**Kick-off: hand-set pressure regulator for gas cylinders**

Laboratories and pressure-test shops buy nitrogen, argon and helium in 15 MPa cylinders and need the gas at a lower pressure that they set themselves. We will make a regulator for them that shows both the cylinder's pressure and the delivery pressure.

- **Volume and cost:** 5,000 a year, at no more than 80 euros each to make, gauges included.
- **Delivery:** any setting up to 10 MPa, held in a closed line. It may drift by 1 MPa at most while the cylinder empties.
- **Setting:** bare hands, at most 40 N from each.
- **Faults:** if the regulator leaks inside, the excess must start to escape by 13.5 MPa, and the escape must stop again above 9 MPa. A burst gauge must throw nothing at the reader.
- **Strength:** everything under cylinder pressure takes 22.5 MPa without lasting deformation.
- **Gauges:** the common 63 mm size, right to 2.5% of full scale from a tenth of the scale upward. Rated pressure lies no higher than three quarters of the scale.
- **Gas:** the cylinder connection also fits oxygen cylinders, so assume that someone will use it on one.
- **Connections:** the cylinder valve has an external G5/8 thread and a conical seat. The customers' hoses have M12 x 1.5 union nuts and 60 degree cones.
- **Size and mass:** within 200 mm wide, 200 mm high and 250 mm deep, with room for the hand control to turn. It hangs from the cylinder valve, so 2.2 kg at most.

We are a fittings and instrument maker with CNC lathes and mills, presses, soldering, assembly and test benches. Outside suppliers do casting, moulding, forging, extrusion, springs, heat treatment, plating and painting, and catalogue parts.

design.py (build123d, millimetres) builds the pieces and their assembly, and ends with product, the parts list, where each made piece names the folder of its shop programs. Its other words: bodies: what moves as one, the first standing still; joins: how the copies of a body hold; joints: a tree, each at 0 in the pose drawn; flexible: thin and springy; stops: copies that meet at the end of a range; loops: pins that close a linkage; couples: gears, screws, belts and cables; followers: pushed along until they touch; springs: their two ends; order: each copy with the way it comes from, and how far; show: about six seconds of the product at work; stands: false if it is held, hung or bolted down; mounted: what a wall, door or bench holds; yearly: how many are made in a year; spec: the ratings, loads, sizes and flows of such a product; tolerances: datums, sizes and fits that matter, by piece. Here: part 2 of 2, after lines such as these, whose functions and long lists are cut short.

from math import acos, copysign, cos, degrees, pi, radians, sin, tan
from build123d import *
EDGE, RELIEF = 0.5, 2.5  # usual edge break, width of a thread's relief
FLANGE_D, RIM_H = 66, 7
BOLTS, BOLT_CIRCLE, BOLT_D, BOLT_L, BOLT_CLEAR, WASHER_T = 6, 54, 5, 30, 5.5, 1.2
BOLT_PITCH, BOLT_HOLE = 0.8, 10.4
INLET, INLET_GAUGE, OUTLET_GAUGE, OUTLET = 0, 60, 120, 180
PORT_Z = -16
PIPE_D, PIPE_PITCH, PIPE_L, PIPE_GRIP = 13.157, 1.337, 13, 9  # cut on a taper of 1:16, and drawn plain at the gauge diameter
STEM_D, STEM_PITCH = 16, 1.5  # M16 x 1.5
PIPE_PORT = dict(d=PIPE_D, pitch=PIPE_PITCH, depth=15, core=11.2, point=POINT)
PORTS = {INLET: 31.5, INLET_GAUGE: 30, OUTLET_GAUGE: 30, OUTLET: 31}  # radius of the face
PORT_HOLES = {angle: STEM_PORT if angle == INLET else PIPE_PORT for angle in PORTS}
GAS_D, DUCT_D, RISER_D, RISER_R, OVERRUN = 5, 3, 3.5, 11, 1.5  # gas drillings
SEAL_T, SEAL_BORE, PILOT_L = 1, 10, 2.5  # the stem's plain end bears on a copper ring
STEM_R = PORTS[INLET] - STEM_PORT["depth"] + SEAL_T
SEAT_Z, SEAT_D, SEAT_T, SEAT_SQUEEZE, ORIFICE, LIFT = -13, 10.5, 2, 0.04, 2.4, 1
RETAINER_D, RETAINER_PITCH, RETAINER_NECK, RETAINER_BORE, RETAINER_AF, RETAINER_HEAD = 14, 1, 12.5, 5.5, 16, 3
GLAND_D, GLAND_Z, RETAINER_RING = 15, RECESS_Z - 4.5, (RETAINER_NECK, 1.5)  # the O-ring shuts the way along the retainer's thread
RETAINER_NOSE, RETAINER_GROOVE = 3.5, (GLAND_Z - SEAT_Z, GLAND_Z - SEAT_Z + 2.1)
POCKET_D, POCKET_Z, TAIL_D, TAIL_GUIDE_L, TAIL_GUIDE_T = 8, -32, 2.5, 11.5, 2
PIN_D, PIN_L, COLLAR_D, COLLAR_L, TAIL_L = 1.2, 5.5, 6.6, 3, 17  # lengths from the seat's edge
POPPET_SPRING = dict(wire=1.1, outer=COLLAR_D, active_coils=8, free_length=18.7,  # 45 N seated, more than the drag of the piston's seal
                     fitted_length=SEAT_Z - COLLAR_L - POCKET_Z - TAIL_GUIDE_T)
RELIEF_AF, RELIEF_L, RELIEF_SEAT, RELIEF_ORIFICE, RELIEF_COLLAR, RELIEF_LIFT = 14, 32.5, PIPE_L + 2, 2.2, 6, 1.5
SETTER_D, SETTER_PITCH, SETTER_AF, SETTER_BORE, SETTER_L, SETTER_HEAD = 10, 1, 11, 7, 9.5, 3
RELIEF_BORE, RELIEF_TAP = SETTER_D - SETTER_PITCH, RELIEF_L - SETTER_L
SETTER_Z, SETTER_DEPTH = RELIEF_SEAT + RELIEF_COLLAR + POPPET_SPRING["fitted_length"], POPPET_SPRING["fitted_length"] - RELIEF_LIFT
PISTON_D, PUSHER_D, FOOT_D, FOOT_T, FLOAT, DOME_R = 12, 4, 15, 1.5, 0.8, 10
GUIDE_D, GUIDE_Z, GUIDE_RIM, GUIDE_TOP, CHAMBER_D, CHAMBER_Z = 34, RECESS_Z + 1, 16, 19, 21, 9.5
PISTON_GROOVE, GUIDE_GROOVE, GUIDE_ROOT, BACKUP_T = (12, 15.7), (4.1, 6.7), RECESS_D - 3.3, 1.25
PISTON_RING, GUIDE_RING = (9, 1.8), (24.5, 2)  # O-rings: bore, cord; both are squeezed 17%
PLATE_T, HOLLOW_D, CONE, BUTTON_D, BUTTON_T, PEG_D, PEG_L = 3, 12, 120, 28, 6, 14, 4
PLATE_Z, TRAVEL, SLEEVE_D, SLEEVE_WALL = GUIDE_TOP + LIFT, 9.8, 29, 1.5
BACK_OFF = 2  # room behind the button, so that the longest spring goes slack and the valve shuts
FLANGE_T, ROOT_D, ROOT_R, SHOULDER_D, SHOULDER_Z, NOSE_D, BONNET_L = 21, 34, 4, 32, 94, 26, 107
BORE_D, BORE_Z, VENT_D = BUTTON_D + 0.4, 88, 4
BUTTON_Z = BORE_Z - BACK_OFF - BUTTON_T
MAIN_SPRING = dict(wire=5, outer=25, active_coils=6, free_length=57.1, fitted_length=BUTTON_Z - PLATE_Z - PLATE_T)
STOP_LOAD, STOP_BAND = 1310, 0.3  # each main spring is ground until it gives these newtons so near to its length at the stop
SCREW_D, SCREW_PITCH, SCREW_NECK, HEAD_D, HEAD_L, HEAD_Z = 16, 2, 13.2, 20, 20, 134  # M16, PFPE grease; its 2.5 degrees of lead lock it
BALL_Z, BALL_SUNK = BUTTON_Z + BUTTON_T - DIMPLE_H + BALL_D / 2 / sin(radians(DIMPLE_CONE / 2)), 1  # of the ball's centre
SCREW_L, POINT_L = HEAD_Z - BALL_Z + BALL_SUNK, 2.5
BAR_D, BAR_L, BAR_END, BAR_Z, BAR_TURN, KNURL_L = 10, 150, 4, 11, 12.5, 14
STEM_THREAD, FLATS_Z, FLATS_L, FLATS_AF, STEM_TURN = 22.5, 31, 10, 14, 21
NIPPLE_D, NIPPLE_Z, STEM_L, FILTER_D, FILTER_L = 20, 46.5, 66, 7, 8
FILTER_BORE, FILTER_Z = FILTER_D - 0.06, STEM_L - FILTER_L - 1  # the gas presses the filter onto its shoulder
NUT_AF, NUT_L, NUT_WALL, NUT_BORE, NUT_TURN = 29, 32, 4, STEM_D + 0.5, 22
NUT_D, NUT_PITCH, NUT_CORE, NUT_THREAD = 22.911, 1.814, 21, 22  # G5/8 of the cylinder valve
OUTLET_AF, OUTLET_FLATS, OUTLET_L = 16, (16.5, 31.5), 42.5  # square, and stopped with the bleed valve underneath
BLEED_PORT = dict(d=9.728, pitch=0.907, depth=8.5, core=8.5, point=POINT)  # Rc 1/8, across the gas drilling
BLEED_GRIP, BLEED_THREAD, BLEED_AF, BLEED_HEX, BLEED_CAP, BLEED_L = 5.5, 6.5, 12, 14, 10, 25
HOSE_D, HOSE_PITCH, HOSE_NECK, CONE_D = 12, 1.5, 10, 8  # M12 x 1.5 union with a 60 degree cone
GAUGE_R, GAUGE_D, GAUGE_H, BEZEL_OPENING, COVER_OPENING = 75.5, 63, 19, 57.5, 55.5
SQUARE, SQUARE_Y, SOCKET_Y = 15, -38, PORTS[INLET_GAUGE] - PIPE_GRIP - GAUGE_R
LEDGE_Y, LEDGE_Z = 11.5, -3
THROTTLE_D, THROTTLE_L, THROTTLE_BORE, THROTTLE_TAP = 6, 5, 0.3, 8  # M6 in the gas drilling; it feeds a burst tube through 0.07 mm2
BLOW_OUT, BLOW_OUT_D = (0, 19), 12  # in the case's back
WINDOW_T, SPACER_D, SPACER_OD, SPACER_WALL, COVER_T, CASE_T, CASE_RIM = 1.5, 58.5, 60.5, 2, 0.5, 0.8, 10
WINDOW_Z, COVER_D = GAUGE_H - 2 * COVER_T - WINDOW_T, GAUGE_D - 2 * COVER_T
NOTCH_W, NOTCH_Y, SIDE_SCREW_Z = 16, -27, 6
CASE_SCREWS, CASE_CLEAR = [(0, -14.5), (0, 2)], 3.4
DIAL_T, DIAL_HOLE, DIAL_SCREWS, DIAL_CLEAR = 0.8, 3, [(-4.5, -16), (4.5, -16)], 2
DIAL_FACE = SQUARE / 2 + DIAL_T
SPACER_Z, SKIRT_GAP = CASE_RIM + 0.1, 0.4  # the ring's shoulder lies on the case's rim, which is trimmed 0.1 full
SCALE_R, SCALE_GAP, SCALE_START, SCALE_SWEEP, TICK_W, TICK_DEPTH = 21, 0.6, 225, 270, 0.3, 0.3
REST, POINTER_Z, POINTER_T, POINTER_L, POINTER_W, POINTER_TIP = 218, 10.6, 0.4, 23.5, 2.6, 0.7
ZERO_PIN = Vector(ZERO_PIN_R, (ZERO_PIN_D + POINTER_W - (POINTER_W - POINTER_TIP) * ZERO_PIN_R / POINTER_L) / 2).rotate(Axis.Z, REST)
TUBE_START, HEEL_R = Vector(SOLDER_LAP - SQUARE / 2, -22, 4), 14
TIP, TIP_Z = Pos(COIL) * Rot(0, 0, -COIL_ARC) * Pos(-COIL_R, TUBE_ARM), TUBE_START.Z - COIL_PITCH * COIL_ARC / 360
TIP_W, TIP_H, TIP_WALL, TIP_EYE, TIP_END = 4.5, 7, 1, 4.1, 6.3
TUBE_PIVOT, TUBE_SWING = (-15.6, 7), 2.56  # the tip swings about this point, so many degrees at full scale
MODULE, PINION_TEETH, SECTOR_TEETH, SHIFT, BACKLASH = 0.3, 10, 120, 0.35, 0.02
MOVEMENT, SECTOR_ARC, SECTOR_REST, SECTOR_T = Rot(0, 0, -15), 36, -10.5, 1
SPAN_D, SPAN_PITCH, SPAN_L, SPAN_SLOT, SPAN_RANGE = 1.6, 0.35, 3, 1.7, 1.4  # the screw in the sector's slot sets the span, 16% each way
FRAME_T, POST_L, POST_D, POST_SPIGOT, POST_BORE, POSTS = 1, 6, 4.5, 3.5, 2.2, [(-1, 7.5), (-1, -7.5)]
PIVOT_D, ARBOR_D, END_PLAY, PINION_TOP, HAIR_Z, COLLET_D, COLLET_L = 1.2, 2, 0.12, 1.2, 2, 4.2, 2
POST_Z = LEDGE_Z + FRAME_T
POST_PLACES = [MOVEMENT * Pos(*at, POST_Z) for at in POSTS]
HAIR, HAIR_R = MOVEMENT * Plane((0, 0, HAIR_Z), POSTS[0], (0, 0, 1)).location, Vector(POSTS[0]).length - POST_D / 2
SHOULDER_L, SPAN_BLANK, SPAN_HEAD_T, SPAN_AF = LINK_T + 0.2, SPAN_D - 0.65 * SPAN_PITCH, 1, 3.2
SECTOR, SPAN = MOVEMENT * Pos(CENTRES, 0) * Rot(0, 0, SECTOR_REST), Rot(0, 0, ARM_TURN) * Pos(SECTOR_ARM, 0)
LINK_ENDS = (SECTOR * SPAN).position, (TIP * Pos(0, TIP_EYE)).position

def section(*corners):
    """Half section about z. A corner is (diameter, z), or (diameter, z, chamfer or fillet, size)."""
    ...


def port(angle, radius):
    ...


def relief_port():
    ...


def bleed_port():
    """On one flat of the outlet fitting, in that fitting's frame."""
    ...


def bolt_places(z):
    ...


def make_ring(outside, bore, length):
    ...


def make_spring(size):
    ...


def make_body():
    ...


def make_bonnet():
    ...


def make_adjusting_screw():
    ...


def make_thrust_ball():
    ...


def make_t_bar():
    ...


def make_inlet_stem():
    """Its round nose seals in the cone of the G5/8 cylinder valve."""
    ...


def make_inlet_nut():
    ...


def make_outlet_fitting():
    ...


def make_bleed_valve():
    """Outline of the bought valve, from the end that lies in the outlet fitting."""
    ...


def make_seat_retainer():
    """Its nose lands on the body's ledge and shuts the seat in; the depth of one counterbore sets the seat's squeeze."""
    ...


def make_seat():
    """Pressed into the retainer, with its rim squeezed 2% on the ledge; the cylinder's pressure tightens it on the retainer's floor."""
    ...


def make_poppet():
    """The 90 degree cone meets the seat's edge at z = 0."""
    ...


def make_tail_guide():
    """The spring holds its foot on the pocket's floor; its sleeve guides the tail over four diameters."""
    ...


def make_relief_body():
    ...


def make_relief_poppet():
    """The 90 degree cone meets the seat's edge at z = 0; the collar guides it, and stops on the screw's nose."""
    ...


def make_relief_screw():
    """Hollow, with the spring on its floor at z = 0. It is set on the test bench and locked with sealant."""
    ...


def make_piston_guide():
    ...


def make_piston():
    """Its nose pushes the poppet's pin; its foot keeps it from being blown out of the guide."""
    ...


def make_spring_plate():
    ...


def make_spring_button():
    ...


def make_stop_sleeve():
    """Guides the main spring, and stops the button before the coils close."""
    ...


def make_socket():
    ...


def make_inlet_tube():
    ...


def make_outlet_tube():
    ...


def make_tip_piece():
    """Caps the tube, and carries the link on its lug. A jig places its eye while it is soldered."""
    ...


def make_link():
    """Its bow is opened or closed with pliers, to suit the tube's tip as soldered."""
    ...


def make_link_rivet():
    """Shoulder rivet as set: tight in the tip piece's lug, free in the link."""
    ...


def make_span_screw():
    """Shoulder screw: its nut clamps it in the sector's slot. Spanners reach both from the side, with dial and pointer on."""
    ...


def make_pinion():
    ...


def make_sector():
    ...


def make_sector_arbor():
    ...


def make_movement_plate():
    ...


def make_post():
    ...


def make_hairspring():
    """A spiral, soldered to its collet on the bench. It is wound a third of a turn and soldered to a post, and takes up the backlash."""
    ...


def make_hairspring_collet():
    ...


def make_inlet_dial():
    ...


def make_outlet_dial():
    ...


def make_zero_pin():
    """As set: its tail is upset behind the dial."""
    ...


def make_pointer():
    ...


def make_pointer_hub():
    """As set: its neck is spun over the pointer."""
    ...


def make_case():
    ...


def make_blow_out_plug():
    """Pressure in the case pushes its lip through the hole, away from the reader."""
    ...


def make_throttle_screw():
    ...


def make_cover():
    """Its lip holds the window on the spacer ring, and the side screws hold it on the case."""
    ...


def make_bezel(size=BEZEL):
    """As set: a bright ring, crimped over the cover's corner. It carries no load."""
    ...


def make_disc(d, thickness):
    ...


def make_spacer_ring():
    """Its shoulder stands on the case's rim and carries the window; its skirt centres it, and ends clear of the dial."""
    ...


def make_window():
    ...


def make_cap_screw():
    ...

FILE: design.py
def make_split_ring(outside, bore, thickness):
    with BuildPart() as ring:
        add(make_ring(outside, bore, thickness))
        Box(0.3, outside, outside, rotation=(0, 30, 0), align=(Align.CENTER, Align.MAX, Align.CENTER), mode=Mode.SUBTRACT)
    return ring.part

def make_pan_screw(d, length, head, height):
    with BuildPart() as screw:
        revolve(section((0, -length), (d, -length, chamfer, d / 8), (d, 0), (head, 0), (head, height, fillet, height / 2), (0, height)), Axis.Z)
        with BuildSketch(Plane.XY.offset(height)):
            Rectangle(d, d / 4)
            Rectangle(d / 4, d)
        extrude(amount=-height / 2, mode=Mode.SUBTRACT)
    return screw.part


def make_span_nut():
    with BuildPart() as nut:
        with BuildSketch():
            RegularPolygon(SPAN_AF / 2, 6, major_radius=False)
            Circle(SPAN_D / 2, mode=Mode.SUBTRACT)
        extrude(amount=1.3)
    return nut.part


def make_o_ring(bore, cord):
    with BuildPart() as ring:
        Torus((bore + cord) / 2, cord / 2)
    return ring.part


MAIN = Pos(0, 0, FLANGE_D / 2) * Rot(90, 0, 0)
STEM, HOSE = MAIN * port(INLET, STEM_R), MAIN * port(OUTLET, PORTS[OUTLET] - PIPE_GRIP)
RELIEF_VALVE = MAIN * relief_port() * Pos(0, 0, -PIPE_GRIP)
HANDLE = MAIN * Pos(0, 0, HEAD_Z) * Rot(0, 0, BAR_TURN)
GAUGES = [MAIN * Rot(0, 0, a - 90) * Pos(0, GAUGE_R, PORT_Z) for a in (INLET_GAUGE, OUTLET_GAUGE)]


def in_gauges(piece, *places):
    """The copies of a piece at these places in both gauges."""
    return [gauge * place * piece for gauge in GAUGES for place in places or [Pos()]]


if __name__ == "__main__":
    bolt, washer, spring = make_cap_screw(), make_split_ring(9.2, 5.1, WASHER_T), make_spring(POPPET_SPRING)
    link = Pos(0, 0, SECTOR_T / 2) * Plane(LINK_ENDS[0], LINK_ENDS[1] - LINK_ENDS[0], (0, 0, 1)).location
    hand = Pos(0, 0, POINTER_Z) * Rot(0, 0, REST)
    sides = [Rot(0, 0, a) * Pos(COVER_D / 2, 0, SIDE_SCREW_Z) * Rot(0, 90, 0) for a in (0, 180)]
    rears = [Pos(*at, -SQUARE / 2 - CASE_T) * Rot(180, 0, 0) for at in CASE_SCREWS]
    assembly = Compound(children=[
        MAIN * make_body(),  # Body-1
        MAIN * make_bonnet(),  # Bonnet-1
        *[MAIN * at * washer for at in bolt_places(FLANGE_T)],  # Lock washer
        *[MAIN * at * bolt for at in bolt_places(FLANGE_T + WASHER_T)],  # Cap screw
        HANDLE * make_adjusting_screw(),  # Adjusting screw-1
        HANDLE * Pos(0, 0, BAR_Z) * Rot(0, 90, 0) * make_t_bar(),  # T-bar-1
        MAIN * Pos(0, 0, BALL_Z) * make_thrust_ball(),  # Thrust ball-1
        MAIN * Pos(0, 0, BUTTON_Z) * make_spring_button(),  # Spring button-1
        MAIN * Pos(0, 0, PLATE_Z + PLATE_T) * make_spring(MAIN_SPRING),  # Main spring-1
        MAIN * Pos(0, 0, GUIDE_TOP) * make_stop_sleeve(),  # Stop sleeve-1
        MAIN * Pos(0, 0, PLATE_Z) * make_spring_plate(),  # Spring plate-1
        MAIN * make_piston(),  # Piston-1
        MAIN * Pos(0, 0, PISTON_GROOVE[1] - BACKUP_T - PISTON_RING[1] / 2) * make_o_ring(*PISTON_RING),  # Piston O-ring-1
        MAIN * Pos(0, 0, PISTON_GROOVE[1] - BACKUP_T) * make_split_ring(PISTON_D - 0.05, PISTON_RING[0], BACKUP_T),  # Backup ring-1
        MAIN * make_piston_guide(),  # Piston guide-1
        MAIN * Pos(0, 0, sum(GUIDE_GROOVE) / 2) * make_o_ring(*GUIDE_RING),  # Guide O-ring-1
        MAIN * Pos(0, 0, SEAT_Z) * make_seat_retainer(),  # Seat retainer-1
        MAIN * Pos(0, 0, SEAT_Z + sum(RETAINER_GROOVE) / 2) * make_o_ring(*RETAINER_RING),  # Retainer O-ring-1
        MAIN * Pos(0, 0, SEAT_Z) * make_seat(),  # Seat-1

        MAIN * Pos(0, 0, SEAT_Z) * make_poppet(),  # Poppet-1
        MAIN * Pos(0, 0, POCKET_Z + TAIL_GUIDE_T) * spring,  # Poppet spring-1
        MAIN * Pos(0, 0, POCKET_Z) * make_tail_guide(),  # Tail guide-1
        RELIEF_VALVE * make_relief_body(),  # Relief body-1
        RELIEF_VALVE * Pos(0, 0, RELIEF_SEAT) * make_relief_poppet(),  # Relief poppet-1
        RELIEF_VALVE * Pos(0, 0, RELIEF_SEAT + RELIEF_COLLAR) * spring,  # Poppet spring-2
        RELIEF_VALVE * Pos(0, 0, SETTER_Z) * make_relief_screw(),  # Relief screw-1
        STEM * Pos(0, 0, -SEAL_T) * make_ring(STEM_D - 2, SEAL_BORE, SEAL_T),  # Stem seal-1
        STEM * Rot(0, 0, STEM_TURN) * make_inlet_stem(),  # Inlet stem-1
        STEM * Pos(0, 0, FILTER_Z) * make_disc(FILTER_D, FILTER_L),  # Filter-1
        STEM * Pos(0, 0, NIPPLE_Z - NUT_WALL) * Rot(0, 0, NUT_TURN) * make_inlet_nut(),  # Inlet nut-1
        HOSE * make_outlet_fitting(),  # Outlet fitting-1
        HOSE * bleed_port() * Pos(0, 0, -BLEED_GRIP) * make_bleed_valve(),  # Bleed valve-1
        *in_gauges(make_socket()),  # Socket
        *in_gauges(make_throttle_screw(), Pos(0, SOCKET_Y) * Rot(-90, 0, 0)),  # Throttle screw
        GAUGES[0] * make_inlet_tube(),  # Inlet Bourdon tube-1
        GAUGES[1] * make_outlet_tube(),  # Outlet Bourdon tube-1
        *in_gauges(make_tip_piece(), TIP),  # Tip piece
        *in_gauges(make_link(), link),  # Link

        *in_gauges(make_link_rivet(), TIP * Pos(0, TIP_EYE, SECTOR_T / 2)),  # Link rivet
        *in_gauges(make_span_screw(), SECTOR * SPAN * Pos(0, 0, SECTOR_T / 2)),  # Span screw
        *in_gauges(make_span_nut(), SECTOR * SPAN * Pos(0, 0, -SECTOR_T / 2) * Rot(180, 0, 0)),  # Span nut
        *in_gauges(make_sector(), SECTOR),  # Sector
        *in_gauges(make_sector_arbor(), SECTOR),  # Sector arbor
        *in_gauges(make_pinion(), MOVEMENT),  # Pinion
        *in_gauges(make_hairspring(), HAIR),  # Hairspring
        *in_gauges(make_hairspring_collet(), Pos(0, 0, PINION_TOP)),  # Hairspring collet
        *in_gauges(make_movement_plate(), *[MOVEMENT * Pos(0, 0, z) for z in (LEDGE_Z, POST_Z + POST_L)]),  # Movement plate
        *in_gauges(make_post(), *POST_PLACES),  # Post
        *in_gauges(make_pan_screw(2, 12, 4, 1.6), *[at * Pos(0, 0, POST_L + FRAME_T) for at in POST_PLACES]),  # Movement screw
        GAUGES[0] * Pos(0, 0, SQUARE / 2) * make_inlet_dial(),  # Inlet dial-1
        GAUGES[1] * Pos(0, 0, SQUARE / 2) * make_outlet_dial(),  # Outlet dial-1
        *in_gauges(make_zero_pin(), Pos(ZERO_PIN.X, ZERO_PIN.Y, DIAL_FACE)),  # Zero pin
        *in_gauges(make_pan_screw(1.6, 4, 3.2, 1.3), *[Pos(*at, DIAL_FACE) for at in DIAL_SCREWS]),  # Dial screw
        *in_gauges(make_pointer(), hand),  # Pointer
        *in_gauges(make_pointer_hub(), hand),  # Pointer hub
        *in_gauges(make_case()),  # Case
        *in_gauges(make_blow_out_plug(), Pos(*BLOW_OUT, -SQUARE / 2)),  # Blow-out plug
        *in_gauges(make_pan_screw(3, 5, 5.6, 2.4), *rears),  # Case screw
        *in_gauges(make_spacer_ring(), Pos(0, 0, SPACER_Z)),  # Spacer ring
        *in_gauges(make_window(), Pos(0, 0, WINDOW_Z)),  # Window
        *in_gauges(make_cover()),  # Cover
        *in_gauges(make_bezel()),  # Bezel
        *in_gauges(make_pan_screw(2.2, 4.5, 4.2, 1.8), *sides),  # Side screw
    ])


def at(place, *point):
    """A point of that place, in the product's frame."""
    return list((place * Pos(*point)).position)


def way(place, *direction):
    return list((place * Pos(*direction)).position - place.position)


def made(folder, material="brass C360", finish="brass", **more):
    return {"folder": folder, "material": material, "finish": finish, **more}


def thread(male, d, pitch, start, end, place=Pos()):
    return {"male": male, "d": d, "pitch": pitch, "from": at(place, 0, 0, start), "to": at(place, 0, 0, end)}


def blind_thread(place, d, pitch, depth, **_):
    return thread(False, d, pitch, 0, 1.5 * pitch - depth, place)


def put(source, travel, *copies):
    return {"put": list(copies), "from": source, "travel": travel}


def group(name, first, *steps):
    return {"group": name, "steps": [{"put": [first]}, *steps]}


def joint(name, kind, point, axis, on="frame", **more):
    return {"name": name, "type": kind, "on": on, "moves": name, "at": point, "axis": axis, **more}


FRONT, BACK, CENTRE = [0, -1, 0], [0, 1, 0], at(MAIN)
HANDLE_RANGE = [360 * mm / SCREW_PITCH for mm in (HEAD_Z - SCREW_L + POINT_L - BONNET_L, TRAVEL)]  # from out of its thread to the stop


def gauge(n, side):
    """Bodies, joints and order of assembly of gauge n."""
    place, tube, dial = GAUGES[n - 1], f"{side} Bourdon tube-1", f"{side} dial-1"
    tip, link, sector, pointer = (f"{side.lower()} {body}" for body in ("tip", "link", "sector", "pointer"))
    a, b = 2 * n - 1, 2 * n  # numbers of the pieces that a gauge has twice
    return {
        "bodies": {tip: [f"Tip piece-{n}", f"Link rivet-{n}"], link: [f"Link-{n}"],
                   sector: [f"Sector-{n}", f"Sector arbor-{n}", f"Span screw-{n}", f"Span nut-{n}"],
                   pointer: [f"Pinion-{n}", f"Hairspring collet-{n}", f"Pointer hub-{n}", f"Pointer-{n}"]},
        "joins": [[tube, f"Socket-{n}", "solder"], [f"Tip piece-{n}", tube, "solder"],  # soft tin-silver solder, which leaves the tube hard
                  [f"Link rivet-{n}", f"Tip piece-{n}", "stake"], [f"Bezel-{n}", f"Cover-{n}", "crimp"],
                  [f"Sector arbor-{n}", f"Sector-{n}", "press"], [f"Pinion-{n}", f"Pointer hub-{n}", "press"],
                  [f"Pointer hub-{n}", f"Pointer-{n}", "stake"], [f"Zero pin-{n}", dial, "stake"],
                  [f"Hairspring collet-{n}", f"Pinion-{n}", "press"], [f"Hairspring-{n}", f"Post-{a}", "solder"],
                  [f"Blow-out plug-{n}", f"Case-{n}", "snap"]],
        "joints": [joint(tip, "hinge", at(place, *TUBE_PIVOT), FRONT, range=[0, TUBE_SWING], flexes=tube, holds_by="load"),
                   joint(link, "hinge", at(place, LINK_ENDS[1]), FRONT, on=tip),
                   joint(sector, "hinge", at(place * SECTOR), FRONT),
                   joint(pointer, "hinge", at(place), FRONT, range=[-SCALE_SWEEP, 0])],
        "loops": [{"between": [link, sector], "at": at(place, LINK_ENDS[0]), "axis": FRONT}],
        "couples": [{"follows": pointer, "drive": sector, "ratio": -SECTOR_TEETH / PINION_TEETH, "between": [f"Pinion-{n}", f"Sector-{n}"]}],
        "springs": [{"copy": tube, "from": ["frame", at(place, TUBE_START)], "to": [tip, at(place * TIP)]},
                    {"copy": f"Hairspring-{n}", "from": ["frame", at(place * HAIR, HAIR_R, 0, 0.25)],
                     "to": [pointer, at(place * HAIR, COLLET_D / 2, 0, 0.25)]}],
        "stops": [{"joint": pointer, "at": 0, "between": [f"Pointer-{n}", f"Zero pin-{n}"]}],
        # The soldered tube is proved at 1.3 x full scale; span and pointer are set against a master gauge before the case goes on
        "order": [
            group(f"gauge {n}", f"Socket-{n}",
                  put(way(place, -1, 0), 8, tube), put(way(place * TIP, 0, 1), 10, f"Tip piece-{n}"),
                  put(FRONT, 20, f"Movement plate-{a}"), put(FRONT, 20, f"Post-{a}", f"Post-{b}"),
                  group(f"sector {n}", f"Sector arbor-{n}", put(FRONT, 10, f"Sector-{n}")), put(FRONT, 20, f"@sector {n}"),
                  put(FRONT, 20, f"Link-{n}"), put(FRONT, 20, f"Link rivet-{n}"),
                  put(FRONT, 20, f"Span screw-{n}"), put(BACK, 20, f"Span nut-{n}"),
                  group(f"pinion {n}", f"Pinion-{n}", put(FRONT, 20, f"Hairspring collet-{n}"), put(FRONT, 20, f"Hairspring-{n}")),
                  put(FRONT, 20, f"@pinion {n}"), put(FRONT, 20, f"Movement plate-{b}"), put(FRONT, 20, f"Movement screw-{a}", f"Movement screw-{b}"),
                  group(f"dial {n}", dial, put(FRONT, 10, f"Zero pin-{n}")), put(FRONT, 20, f"@dial {n}"),
                  put(FRONT, 20, f"Dial screw-{a}", f"Dial screw-{b}"),
                  group(f"pointer {n}", f"Pointer-{n}", put(BACK, 10, f"Pointer hub-{n}")), put(FRONT, 10, f"@pointer {n}"),
                  put(way(place, 0, -1), 10, f"Throttle screw-{n}"),
                  put(BACK, 30, f"Case-{n}"), put(BACK, 10, f"Case screw-{a}", f"Case screw-{b}"), put(BACK, 10, f"Blow-out plug-{n}"),
                  put(FRONT, 10, f"Spacer ring-{n}"), put(FRONT, 10, f"Window-{n}"),
                  group(f"cover {n}", f"Cover-{n}", put(FRONT, 10, f"Bezel-{n}")), put(FRONT, 30, f"@cover {n}"),
                  put(way(place, 1, 0), 10, f"Side screw-{a}"), put(way(place, -1, 0), 10, f"Side screw-{b}")),
            put(way(place, 0, 1), 20, f"@gauge {n}")],
    }


HIGH, LOW = gauge(1, "Inlet"), gauge(2, "Outlet")
NUT_SLIDE = STEM_R + NIPPLE_Z - NUT_WALL - FLANGE_D / 2

product = {
    "name": "High-pressure gas regulator",
    "yearly": 5000,
    "pieces": {
        "Body": made("body", "brass CW617N", threads=[
            thread(False, RETAINER_D, RETAINER_PITCH, GLAND_Z, SEAT_Z + 1.5), blind_thread(relief_port(), **PIPE_PORT),
            *[blind_thread(port(angle, face), **PORT_HOLES[angle]) for angle, face in PORTS.items()],
            *[blind_thread(place, BOLT_D, BOLT_PITCH, BOLT_HOLE) for place in bolt_places(0)]]),
        "Bonnet": made("bonnet", "brass CW617N", threads=[thread(False, SCREW_D, SCREW_PITCH, BONNET_L, BORE_Z)]),
        "Adjusting screw": made("adjusting_screw", threads=[thread(True, SCREW_D, SCREW_PITCH, -RELIEF, POINT_L - SCREW_L)]),
        "T-bar": made("t_bar"),
        "Spring button": made("spring_button", "free-cutting steel 11SMnPb30", "blackened steel"),
        "Main spring": made("main_spring", "spring steel", "blackened steel"),
        "Stop sleeve": made("stop_sleeve", "aluminium 6061-T6", "aluminium"),
        "Spring plate": made("spring_plate"),
        "Piston": made("piston"),
        "Piston guide": made("piston_guide"),
        "Seat retainer": made("seat_retainer", threads=[thread(True, RETAINER_D, RETAINER_PITCH, RETAINER_GROOVE[0], RETAINER_NOSE)]),
        "Seat": made("seat", "PTFE", "white plastic"),
        "Poppet": made("poppet", "stainless steel 303", "stainless steel"),
        "Poppet spring": made("poppet_spring", "stainless steel 304", "stainless steel"),
        "Tail guide": made("tail_guide"),
        "Relief body": made("relief_body", threads=[thread(True, PIPE_D, PIPE_PITCH, PIPE_L, 0),
                                                    thread(False, SETTER_D, SETTER_PITCH, RELIEF_L, RELIEF_TAP)]),
        "Relief poppet": made("relief_poppet", "PTFE", "white plastic"),
        "Relief screw": made("relief_screw", threads=[thread(True, SETTER_D, SETTER_PITCH, -SETTER_PITCH, -SETTER_L)]),
        "Inlet stem": made("inlet_stem", threads=[thread(True, STEM_D, STEM_PITCH, STEM_THREAD, PILOT_L)]),
        "Inlet nut": made("inlet_nut", threads=[thread(False, NUT_D, NUT_PITCH, NUT_L, NUT_L - NUT_THREAD)]),
        "Outlet fitting": made("outlet_fitting", threads=[thread(True, PIPE_D, PIPE_PITCH, PIPE_L, 0),
                                                          thread(True, HOSE_D, HOSE_PITCH, OUTLET_FLATS[1] + RELIEF, OUTLET_L),
                                                          blind_thread(bleed_port(), **BLEED_PORT)]),
        "Socket": made("socket", finish="nickel", threads=[thread(True, PIPE_D, PIPE_PITCH, PIPE_L, 0, Pos(0, SOCKET_Y) * Rot(-90, 0, 0))]),
        "Inlet Bourdon tube": made("inlet_tube", "phosphor bronze", "bronze"),
        "Outlet Bourdon tube": made("outlet_tube", "phosphor bronze", "bronze"),
        "Tip piece": made("tip_piece"),
        "Link": made("link", "brass C260"),
        "Link rivet": made("link_rivet", "brass C260", set=True),
        "Span screw": made("span_screw", "brass C260", threads=[thread(True, SPAN_D, SPAN_PITCH, -SPAN_PITCH, -SPAN_L)]),
        "Sector": made("sector", "brass C260"),
        "Sector arbor": made("sector_arbor", "stainless steel 303", "stainless steel"),
        "Pinion": made("pinion", "stainless steel 303", "stainless steel"),
        "Movement plate": made("movement_plate", "brass C260"),
        "Hairspring collet": made("hairspring_collet"),
        "Post": made("post"),
        # The engraved ticks are wiped in with black
        "Inlet dial": made("inlet_dial", "aluminium 5052-H32", "#dfe6f7 paint", inside="black paint"),
        "Outlet dial": made("outlet_dial", "aluminium 5052-H32", "#dfe6f7 paint", inside="black paint"),
        "Zero pin": made("zero_pin", "brass C260", set=True),
        "Pointer": made("pointer", "aluminium 5052-H32", "black paint"),
        "Pointer hub": made("pointer_hub", "brass C260", "black paint", set=True),
        "Case": made("case", "steel DC01", "zinc steel"),
        "Spacer ring": made("spacer_ring", "ABS", "white plastic"),
        "Window": made("window", "PC", "clear"),
        "Cover": made("cover", "steel DC01", "chrome"),
        "Bezel": made("bezel", "steel DC01", "chrome", set=True),
        "Cap screw": {"bought": "ISO4762 M5x30", "finish": "zinc steel"},
        "Lock washer": {"bought": "spring lock washer DIN 127 B5", "material": "spring steel", "finish": "zinc steel"},
        "Piston O-ring": {"bought": "ORING 9x1.8", "material": "rubber FKM"},
        "Guide O-ring": {"bought": "ORING 24.5x2", "material": "rubber FKM"},
        "Retainer O-ring": {"bought": "ORING 12.5x1.5", "material": "rubber FKM"},
        "Backup ring": {"bought": "split backup ring 9 x 12 x 1.25", "material": "PTFE", "finish": "white plastic", "flexible": True},
        "Stem seal": {"bought": "sealing ring DIN 7603 10 x 14 x 1", "material": "copper", "finish": "copper"},
        "Thrust ball": {"bought": "BALL 6"},
        "Throttle screw": {"bought": "gauge throttle screw M6 x 5, bore 0.3", "material": "brass C360", "finish": "brass",
                           "threads": [thread(True, THROTTLE_D, THROTTLE_D - GAS_D, 0, THROTTLE_L)]},
        "Blow-out plug": {"bought": "gauge blow-out plug for a 12 mm hole", "material": "rubber NBR", "finish": "black rubber"},
        "Filter": {"bought": "porous sintered filter 7 x 8, sized, 40 um", "material": "sintered bronze", "finish": "bronze"},
        "Bleed valve": {"bought": "bleed valve R 1/8 with captive screw, 20 MPa, cleaned for oxygen", "material": "brass C360", "finish": "brass",
                        "threads": [thread(True, BLEED_PORT["d"], BLEED_PORT["pitch"], BLEED_THREAD, 0)]},
        "Hairspring": {"bought": "gauge hairspring 0.5 x 0.05", "material": "phosphor bronze", "finish": "bronze", "flexible": True},
        "Span nut": {"bought": "ISO4032 M1.6"},
        "Movement screw": {"bought": "ISO7045 M2x12"},
        "Dial screw": {"bought": "ISO7045 M1.6x4", "finish": "brass"},
        "Case screw": {"bought": "ISO7045 M3x5"},
        "Side screw": {"bought": "TAPPING 2.2x4.5"},
    },
    "bodies": {"frame": ["Body-1"], "handle": ["Adjusting screw-1", "T-bar-1", "Thrust ball-1"], "button": ["Spring button-1"],
               "piston": ["Piston-1", "Piston O-ring-1", "Backup ring-1", "Spring plate-1"], "poppet": ["Poppet-1"],
               "relief": ["Relief poppet-1"], "nut": ["Inlet nut-1"], **HIGH["bodies"], **LOW["bodies"]},
    # Sealant shuts and locks the port threads and the throttle screws; lacquer locks the span nuts
    "joins": [["T-bar-1", "Adjusting screw-1", "press"], ["Thrust ball-1", "Adjusting screw-1", "press"],
              ["Seat-1", "Seat retainer-1", "press"], ["Filter-1", "Inlet stem-1", "press"], *HIGH["joins"], *LOW["joins"]],
    "joints": [joint("handle", "screw", CENTRE, BACK, pitch=SCREW_PITCH, range=HANDLE_RANGE, comes_out=True),
               joint("button", "slide", CENTRE, BACK, range=[-BACK_OFF, TRAVEL]),
               joint("piston", "slide", CENTRE, BACK, range=[-FLOAT, LIFT], after={"handle": 360}, holds_by="load"),
               joint("poppet", "slide", CENTRE, BACK, range=[0, LIFT]),
               joint("relief", "slide", at(RELIEF_VALVE), BACK, range=[0, RELIEF_LIFT], holds_by="load"),
               joint("nut", "turn-slide", at(STEM), [1, 0, 0], range=[-NUT_SLIDE, 0], holds_by="hand"),
               *HIGH["joints"], *LOW["joints"]],
    # The button follows the screw until the main spring is free; further back both lie loose, kept by the pegs
    "followers": [{"joint": "button", "between": ["Spring button-1", "Thrust ball-1"], "toward": -1},
                  {"joint": "poppet", "between": ["Poppet-1", "Piston-1"], "toward": -1}],

    "stops": [{"joint": "button", "at": TRAVEL, "between": ["Spring button-1", "Stop sleeve-1"]},
              {"joint": "button", "at": -BACK_OFF, "between": ["Spring button-1", "Bonnet-1"]},
              {"joint": "piston", "at": LIFT, "between": ["Spring plate-1", "Piston guide-1"]},
              {"joint": "piston", "at": -FLOAT, "between": ["Piston-1", "Piston guide-1"]},
              {"joint": "relief", "at": 0, "between": ["Relief poppet-1", "Relief body-1"]},
              {"joint": "relief", "at": RELIEF_LIFT, "between": ["Relief poppet-1", "Relief screw-1"]},
              {"joint": "nut.slide", "at": 0, "between": ["Inlet nut-1", "Inlet stem-1"]},
              {"joint": "nut.slide", "at": -NUT_SLIDE, "between": ["Inlet nut-1", "Body-1"]}, *HIGH["stops"], *LOW["stops"]],
    "loops": HIGH["loops"] + LOW["loops"],
    "couples": HIGH["couples"] + LOW["couples"],
    "springs": [{"copy": "Main spring-1", "from": ["piston", at(MAIN, 0, 0, PLATE_Z + PLATE_T)], "to": ["button", at(MAIN, 0, 0, BUTTON_Z)]},
                {"copy": "Poppet spring-1", "from": ["frame", at(MAIN, 0, 0, POCKET_Z + TAIL_GUIDE_T)],
                 "to": ["poppet", at(MAIN, 0, 0, SEAT_Z - COLLAR_L)]},
                {"copy": "Poppet spring-2", "from": ["frame", at(RELIEF_VALVE, 0, 0, SETTER_Z)],
                 "to": ["relief", at(RELIEF_VALVE, 0, 0, RELIEF_SEAT + RELIEF_COLLAR)]}, *HIGH["springs"], *LOW["springs"]],
    "order": [
        {"put": ["Body-1"]},
        *[put(FRONT, 45, copy) for copy in ("Tail guide-1", "Poppet spring-1", "Poppet-1")],
        group("retainer", "Seat retainer-1", put(BACK, 15, "Retainer O-ring-1"), put(BACK, 15, "Seat-1")), put(FRONT, 45, "@retainer"),
        group("piston", "Piston-1", put(FRONT, 15, "Piston O-ring-1"), put(FRONT, 15, "Backup ring-1"),
              put(FRONT, 25, "Piston guide-1"), put(BACK, 15, "Guide O-ring-1")),
        *[put(FRONT, 100, copy) for copy in ("@piston", "Spring plate-1", "Main spring-1", "Stop sleeve-1", "Spring button-1", "Bonnet-1")],
        *[put(FRONT, 40, *[f"{piece}-{i + 1}" for i in range(BOLTS)]) for piece in ("Lock washer", "Cap screw")],
        group("handle", "Adjusting screw-1", put(way(HANDLE, 1, 0), 100, "T-bar-1"), put(BACK, 10, "Thrust ball-1")),
        put(FRONT, 30, "@handle"),
        group("inlet", "Inlet stem-1", put([1, 0, 0], 10, "Filter-1"), put([-1, 0, 0], 75, "Inlet nut-1")),
        put([1, 0, 0], 20, "Stem seal-1"), put([1, 0, 0], 20, "@inlet"),
        group("relief valve", "Relief body-1", *[put(BACK, 25, copy) for copy in ("Relief poppet-1", "Poppet spring-2", "Relief screw-1")]),
        put(BACK, 15, "@relief valve"), put([-1, 0, 0], 20, "Outlet fitting-1"), put([0, 0, -1], 25, "Bleed valve-1"),
        *HIGH["order"], *LOW["order"]],
    "show": [{"move": {"inlet tip": TUBE_SWING * 0.59}, "seconds": 1},
             {"move": {"handle": 360, "piston": LIFT}, "seconds": 0.8},
             {"move": {"handle": 1610, "outlet tip": TUBE_SWING * 0.6}, "seconds": 3.5},
             {"move": {"piston": 0, "outlet tip": TUBE_SWING * 0.66}, "seconds": 0.7}],
    "tolerances": {"Piston guide": {"features": [{"at": [PISTON_D / 2, 0, sum(PISTON_GROOVE) / 2], "size": "H8", "ra": 0.4}]}},  # the O-ring's bore
    "stands": False,
    "mounted": ["Inlet stem-1"],  # the nut clamps its nose in the cylinder valve

    "spec": {
        "mates": [["Inlet nut-1", "G5/8"], ["Outlet fitting-1", "M12x1.5"]],
        "work": [{"drive": "handle", "by": "hand", "out": "button", "travel": BACK_OFF + TRAVEL, "newtons": STOP_LOAD},
                 {"drive": "piston", "by": "fluid", "out": "poppet", "travel": LIFT},
                 *[{"drive": f"{side} tip", "by": "fluid", "out": f"{side} pointer", "travel": SCALE_SWEEP} for side in ("inlet", "outlet")]],
        "loads": [*[{"in": f"{piece}-1", "bar": 150} for piece in ("Body", "Inlet stem", "Piston guide", "Outlet fitting", "Relief body")],
                  {"in": "Inlet Bourdon tube-1", "bar": 250}, {"in": "Outlet Bourdon tube-1", "bar": 150},
                  {"joint": "handle", "newton_metres": 20}],
        "flows": [{"of": "nitrogen", "bar": 150, "in": at(STEM, 0, 0, STEM_L - 0.5), "out": at(HOSE, 0, 0, OUTLET_L - 2),
                   "open": {"handle": 360, "piston": LIFT}, "shut": {"handle": 0, "piston": 0}},
                  {"of": "nitrogen", "bar": 120, "in": at(HOSE, 0, 0, OUTLET_L - 2),
                   "out": at(RELIEF_VALVE, 0, RELIEF_AF / 2 - 1, RELIEF_SEAT + RELIEF_COLLAR / 2),
                   "open": {"relief": RELIEF_LIFT}, "shut": {"relief": 0}}],
    },
}
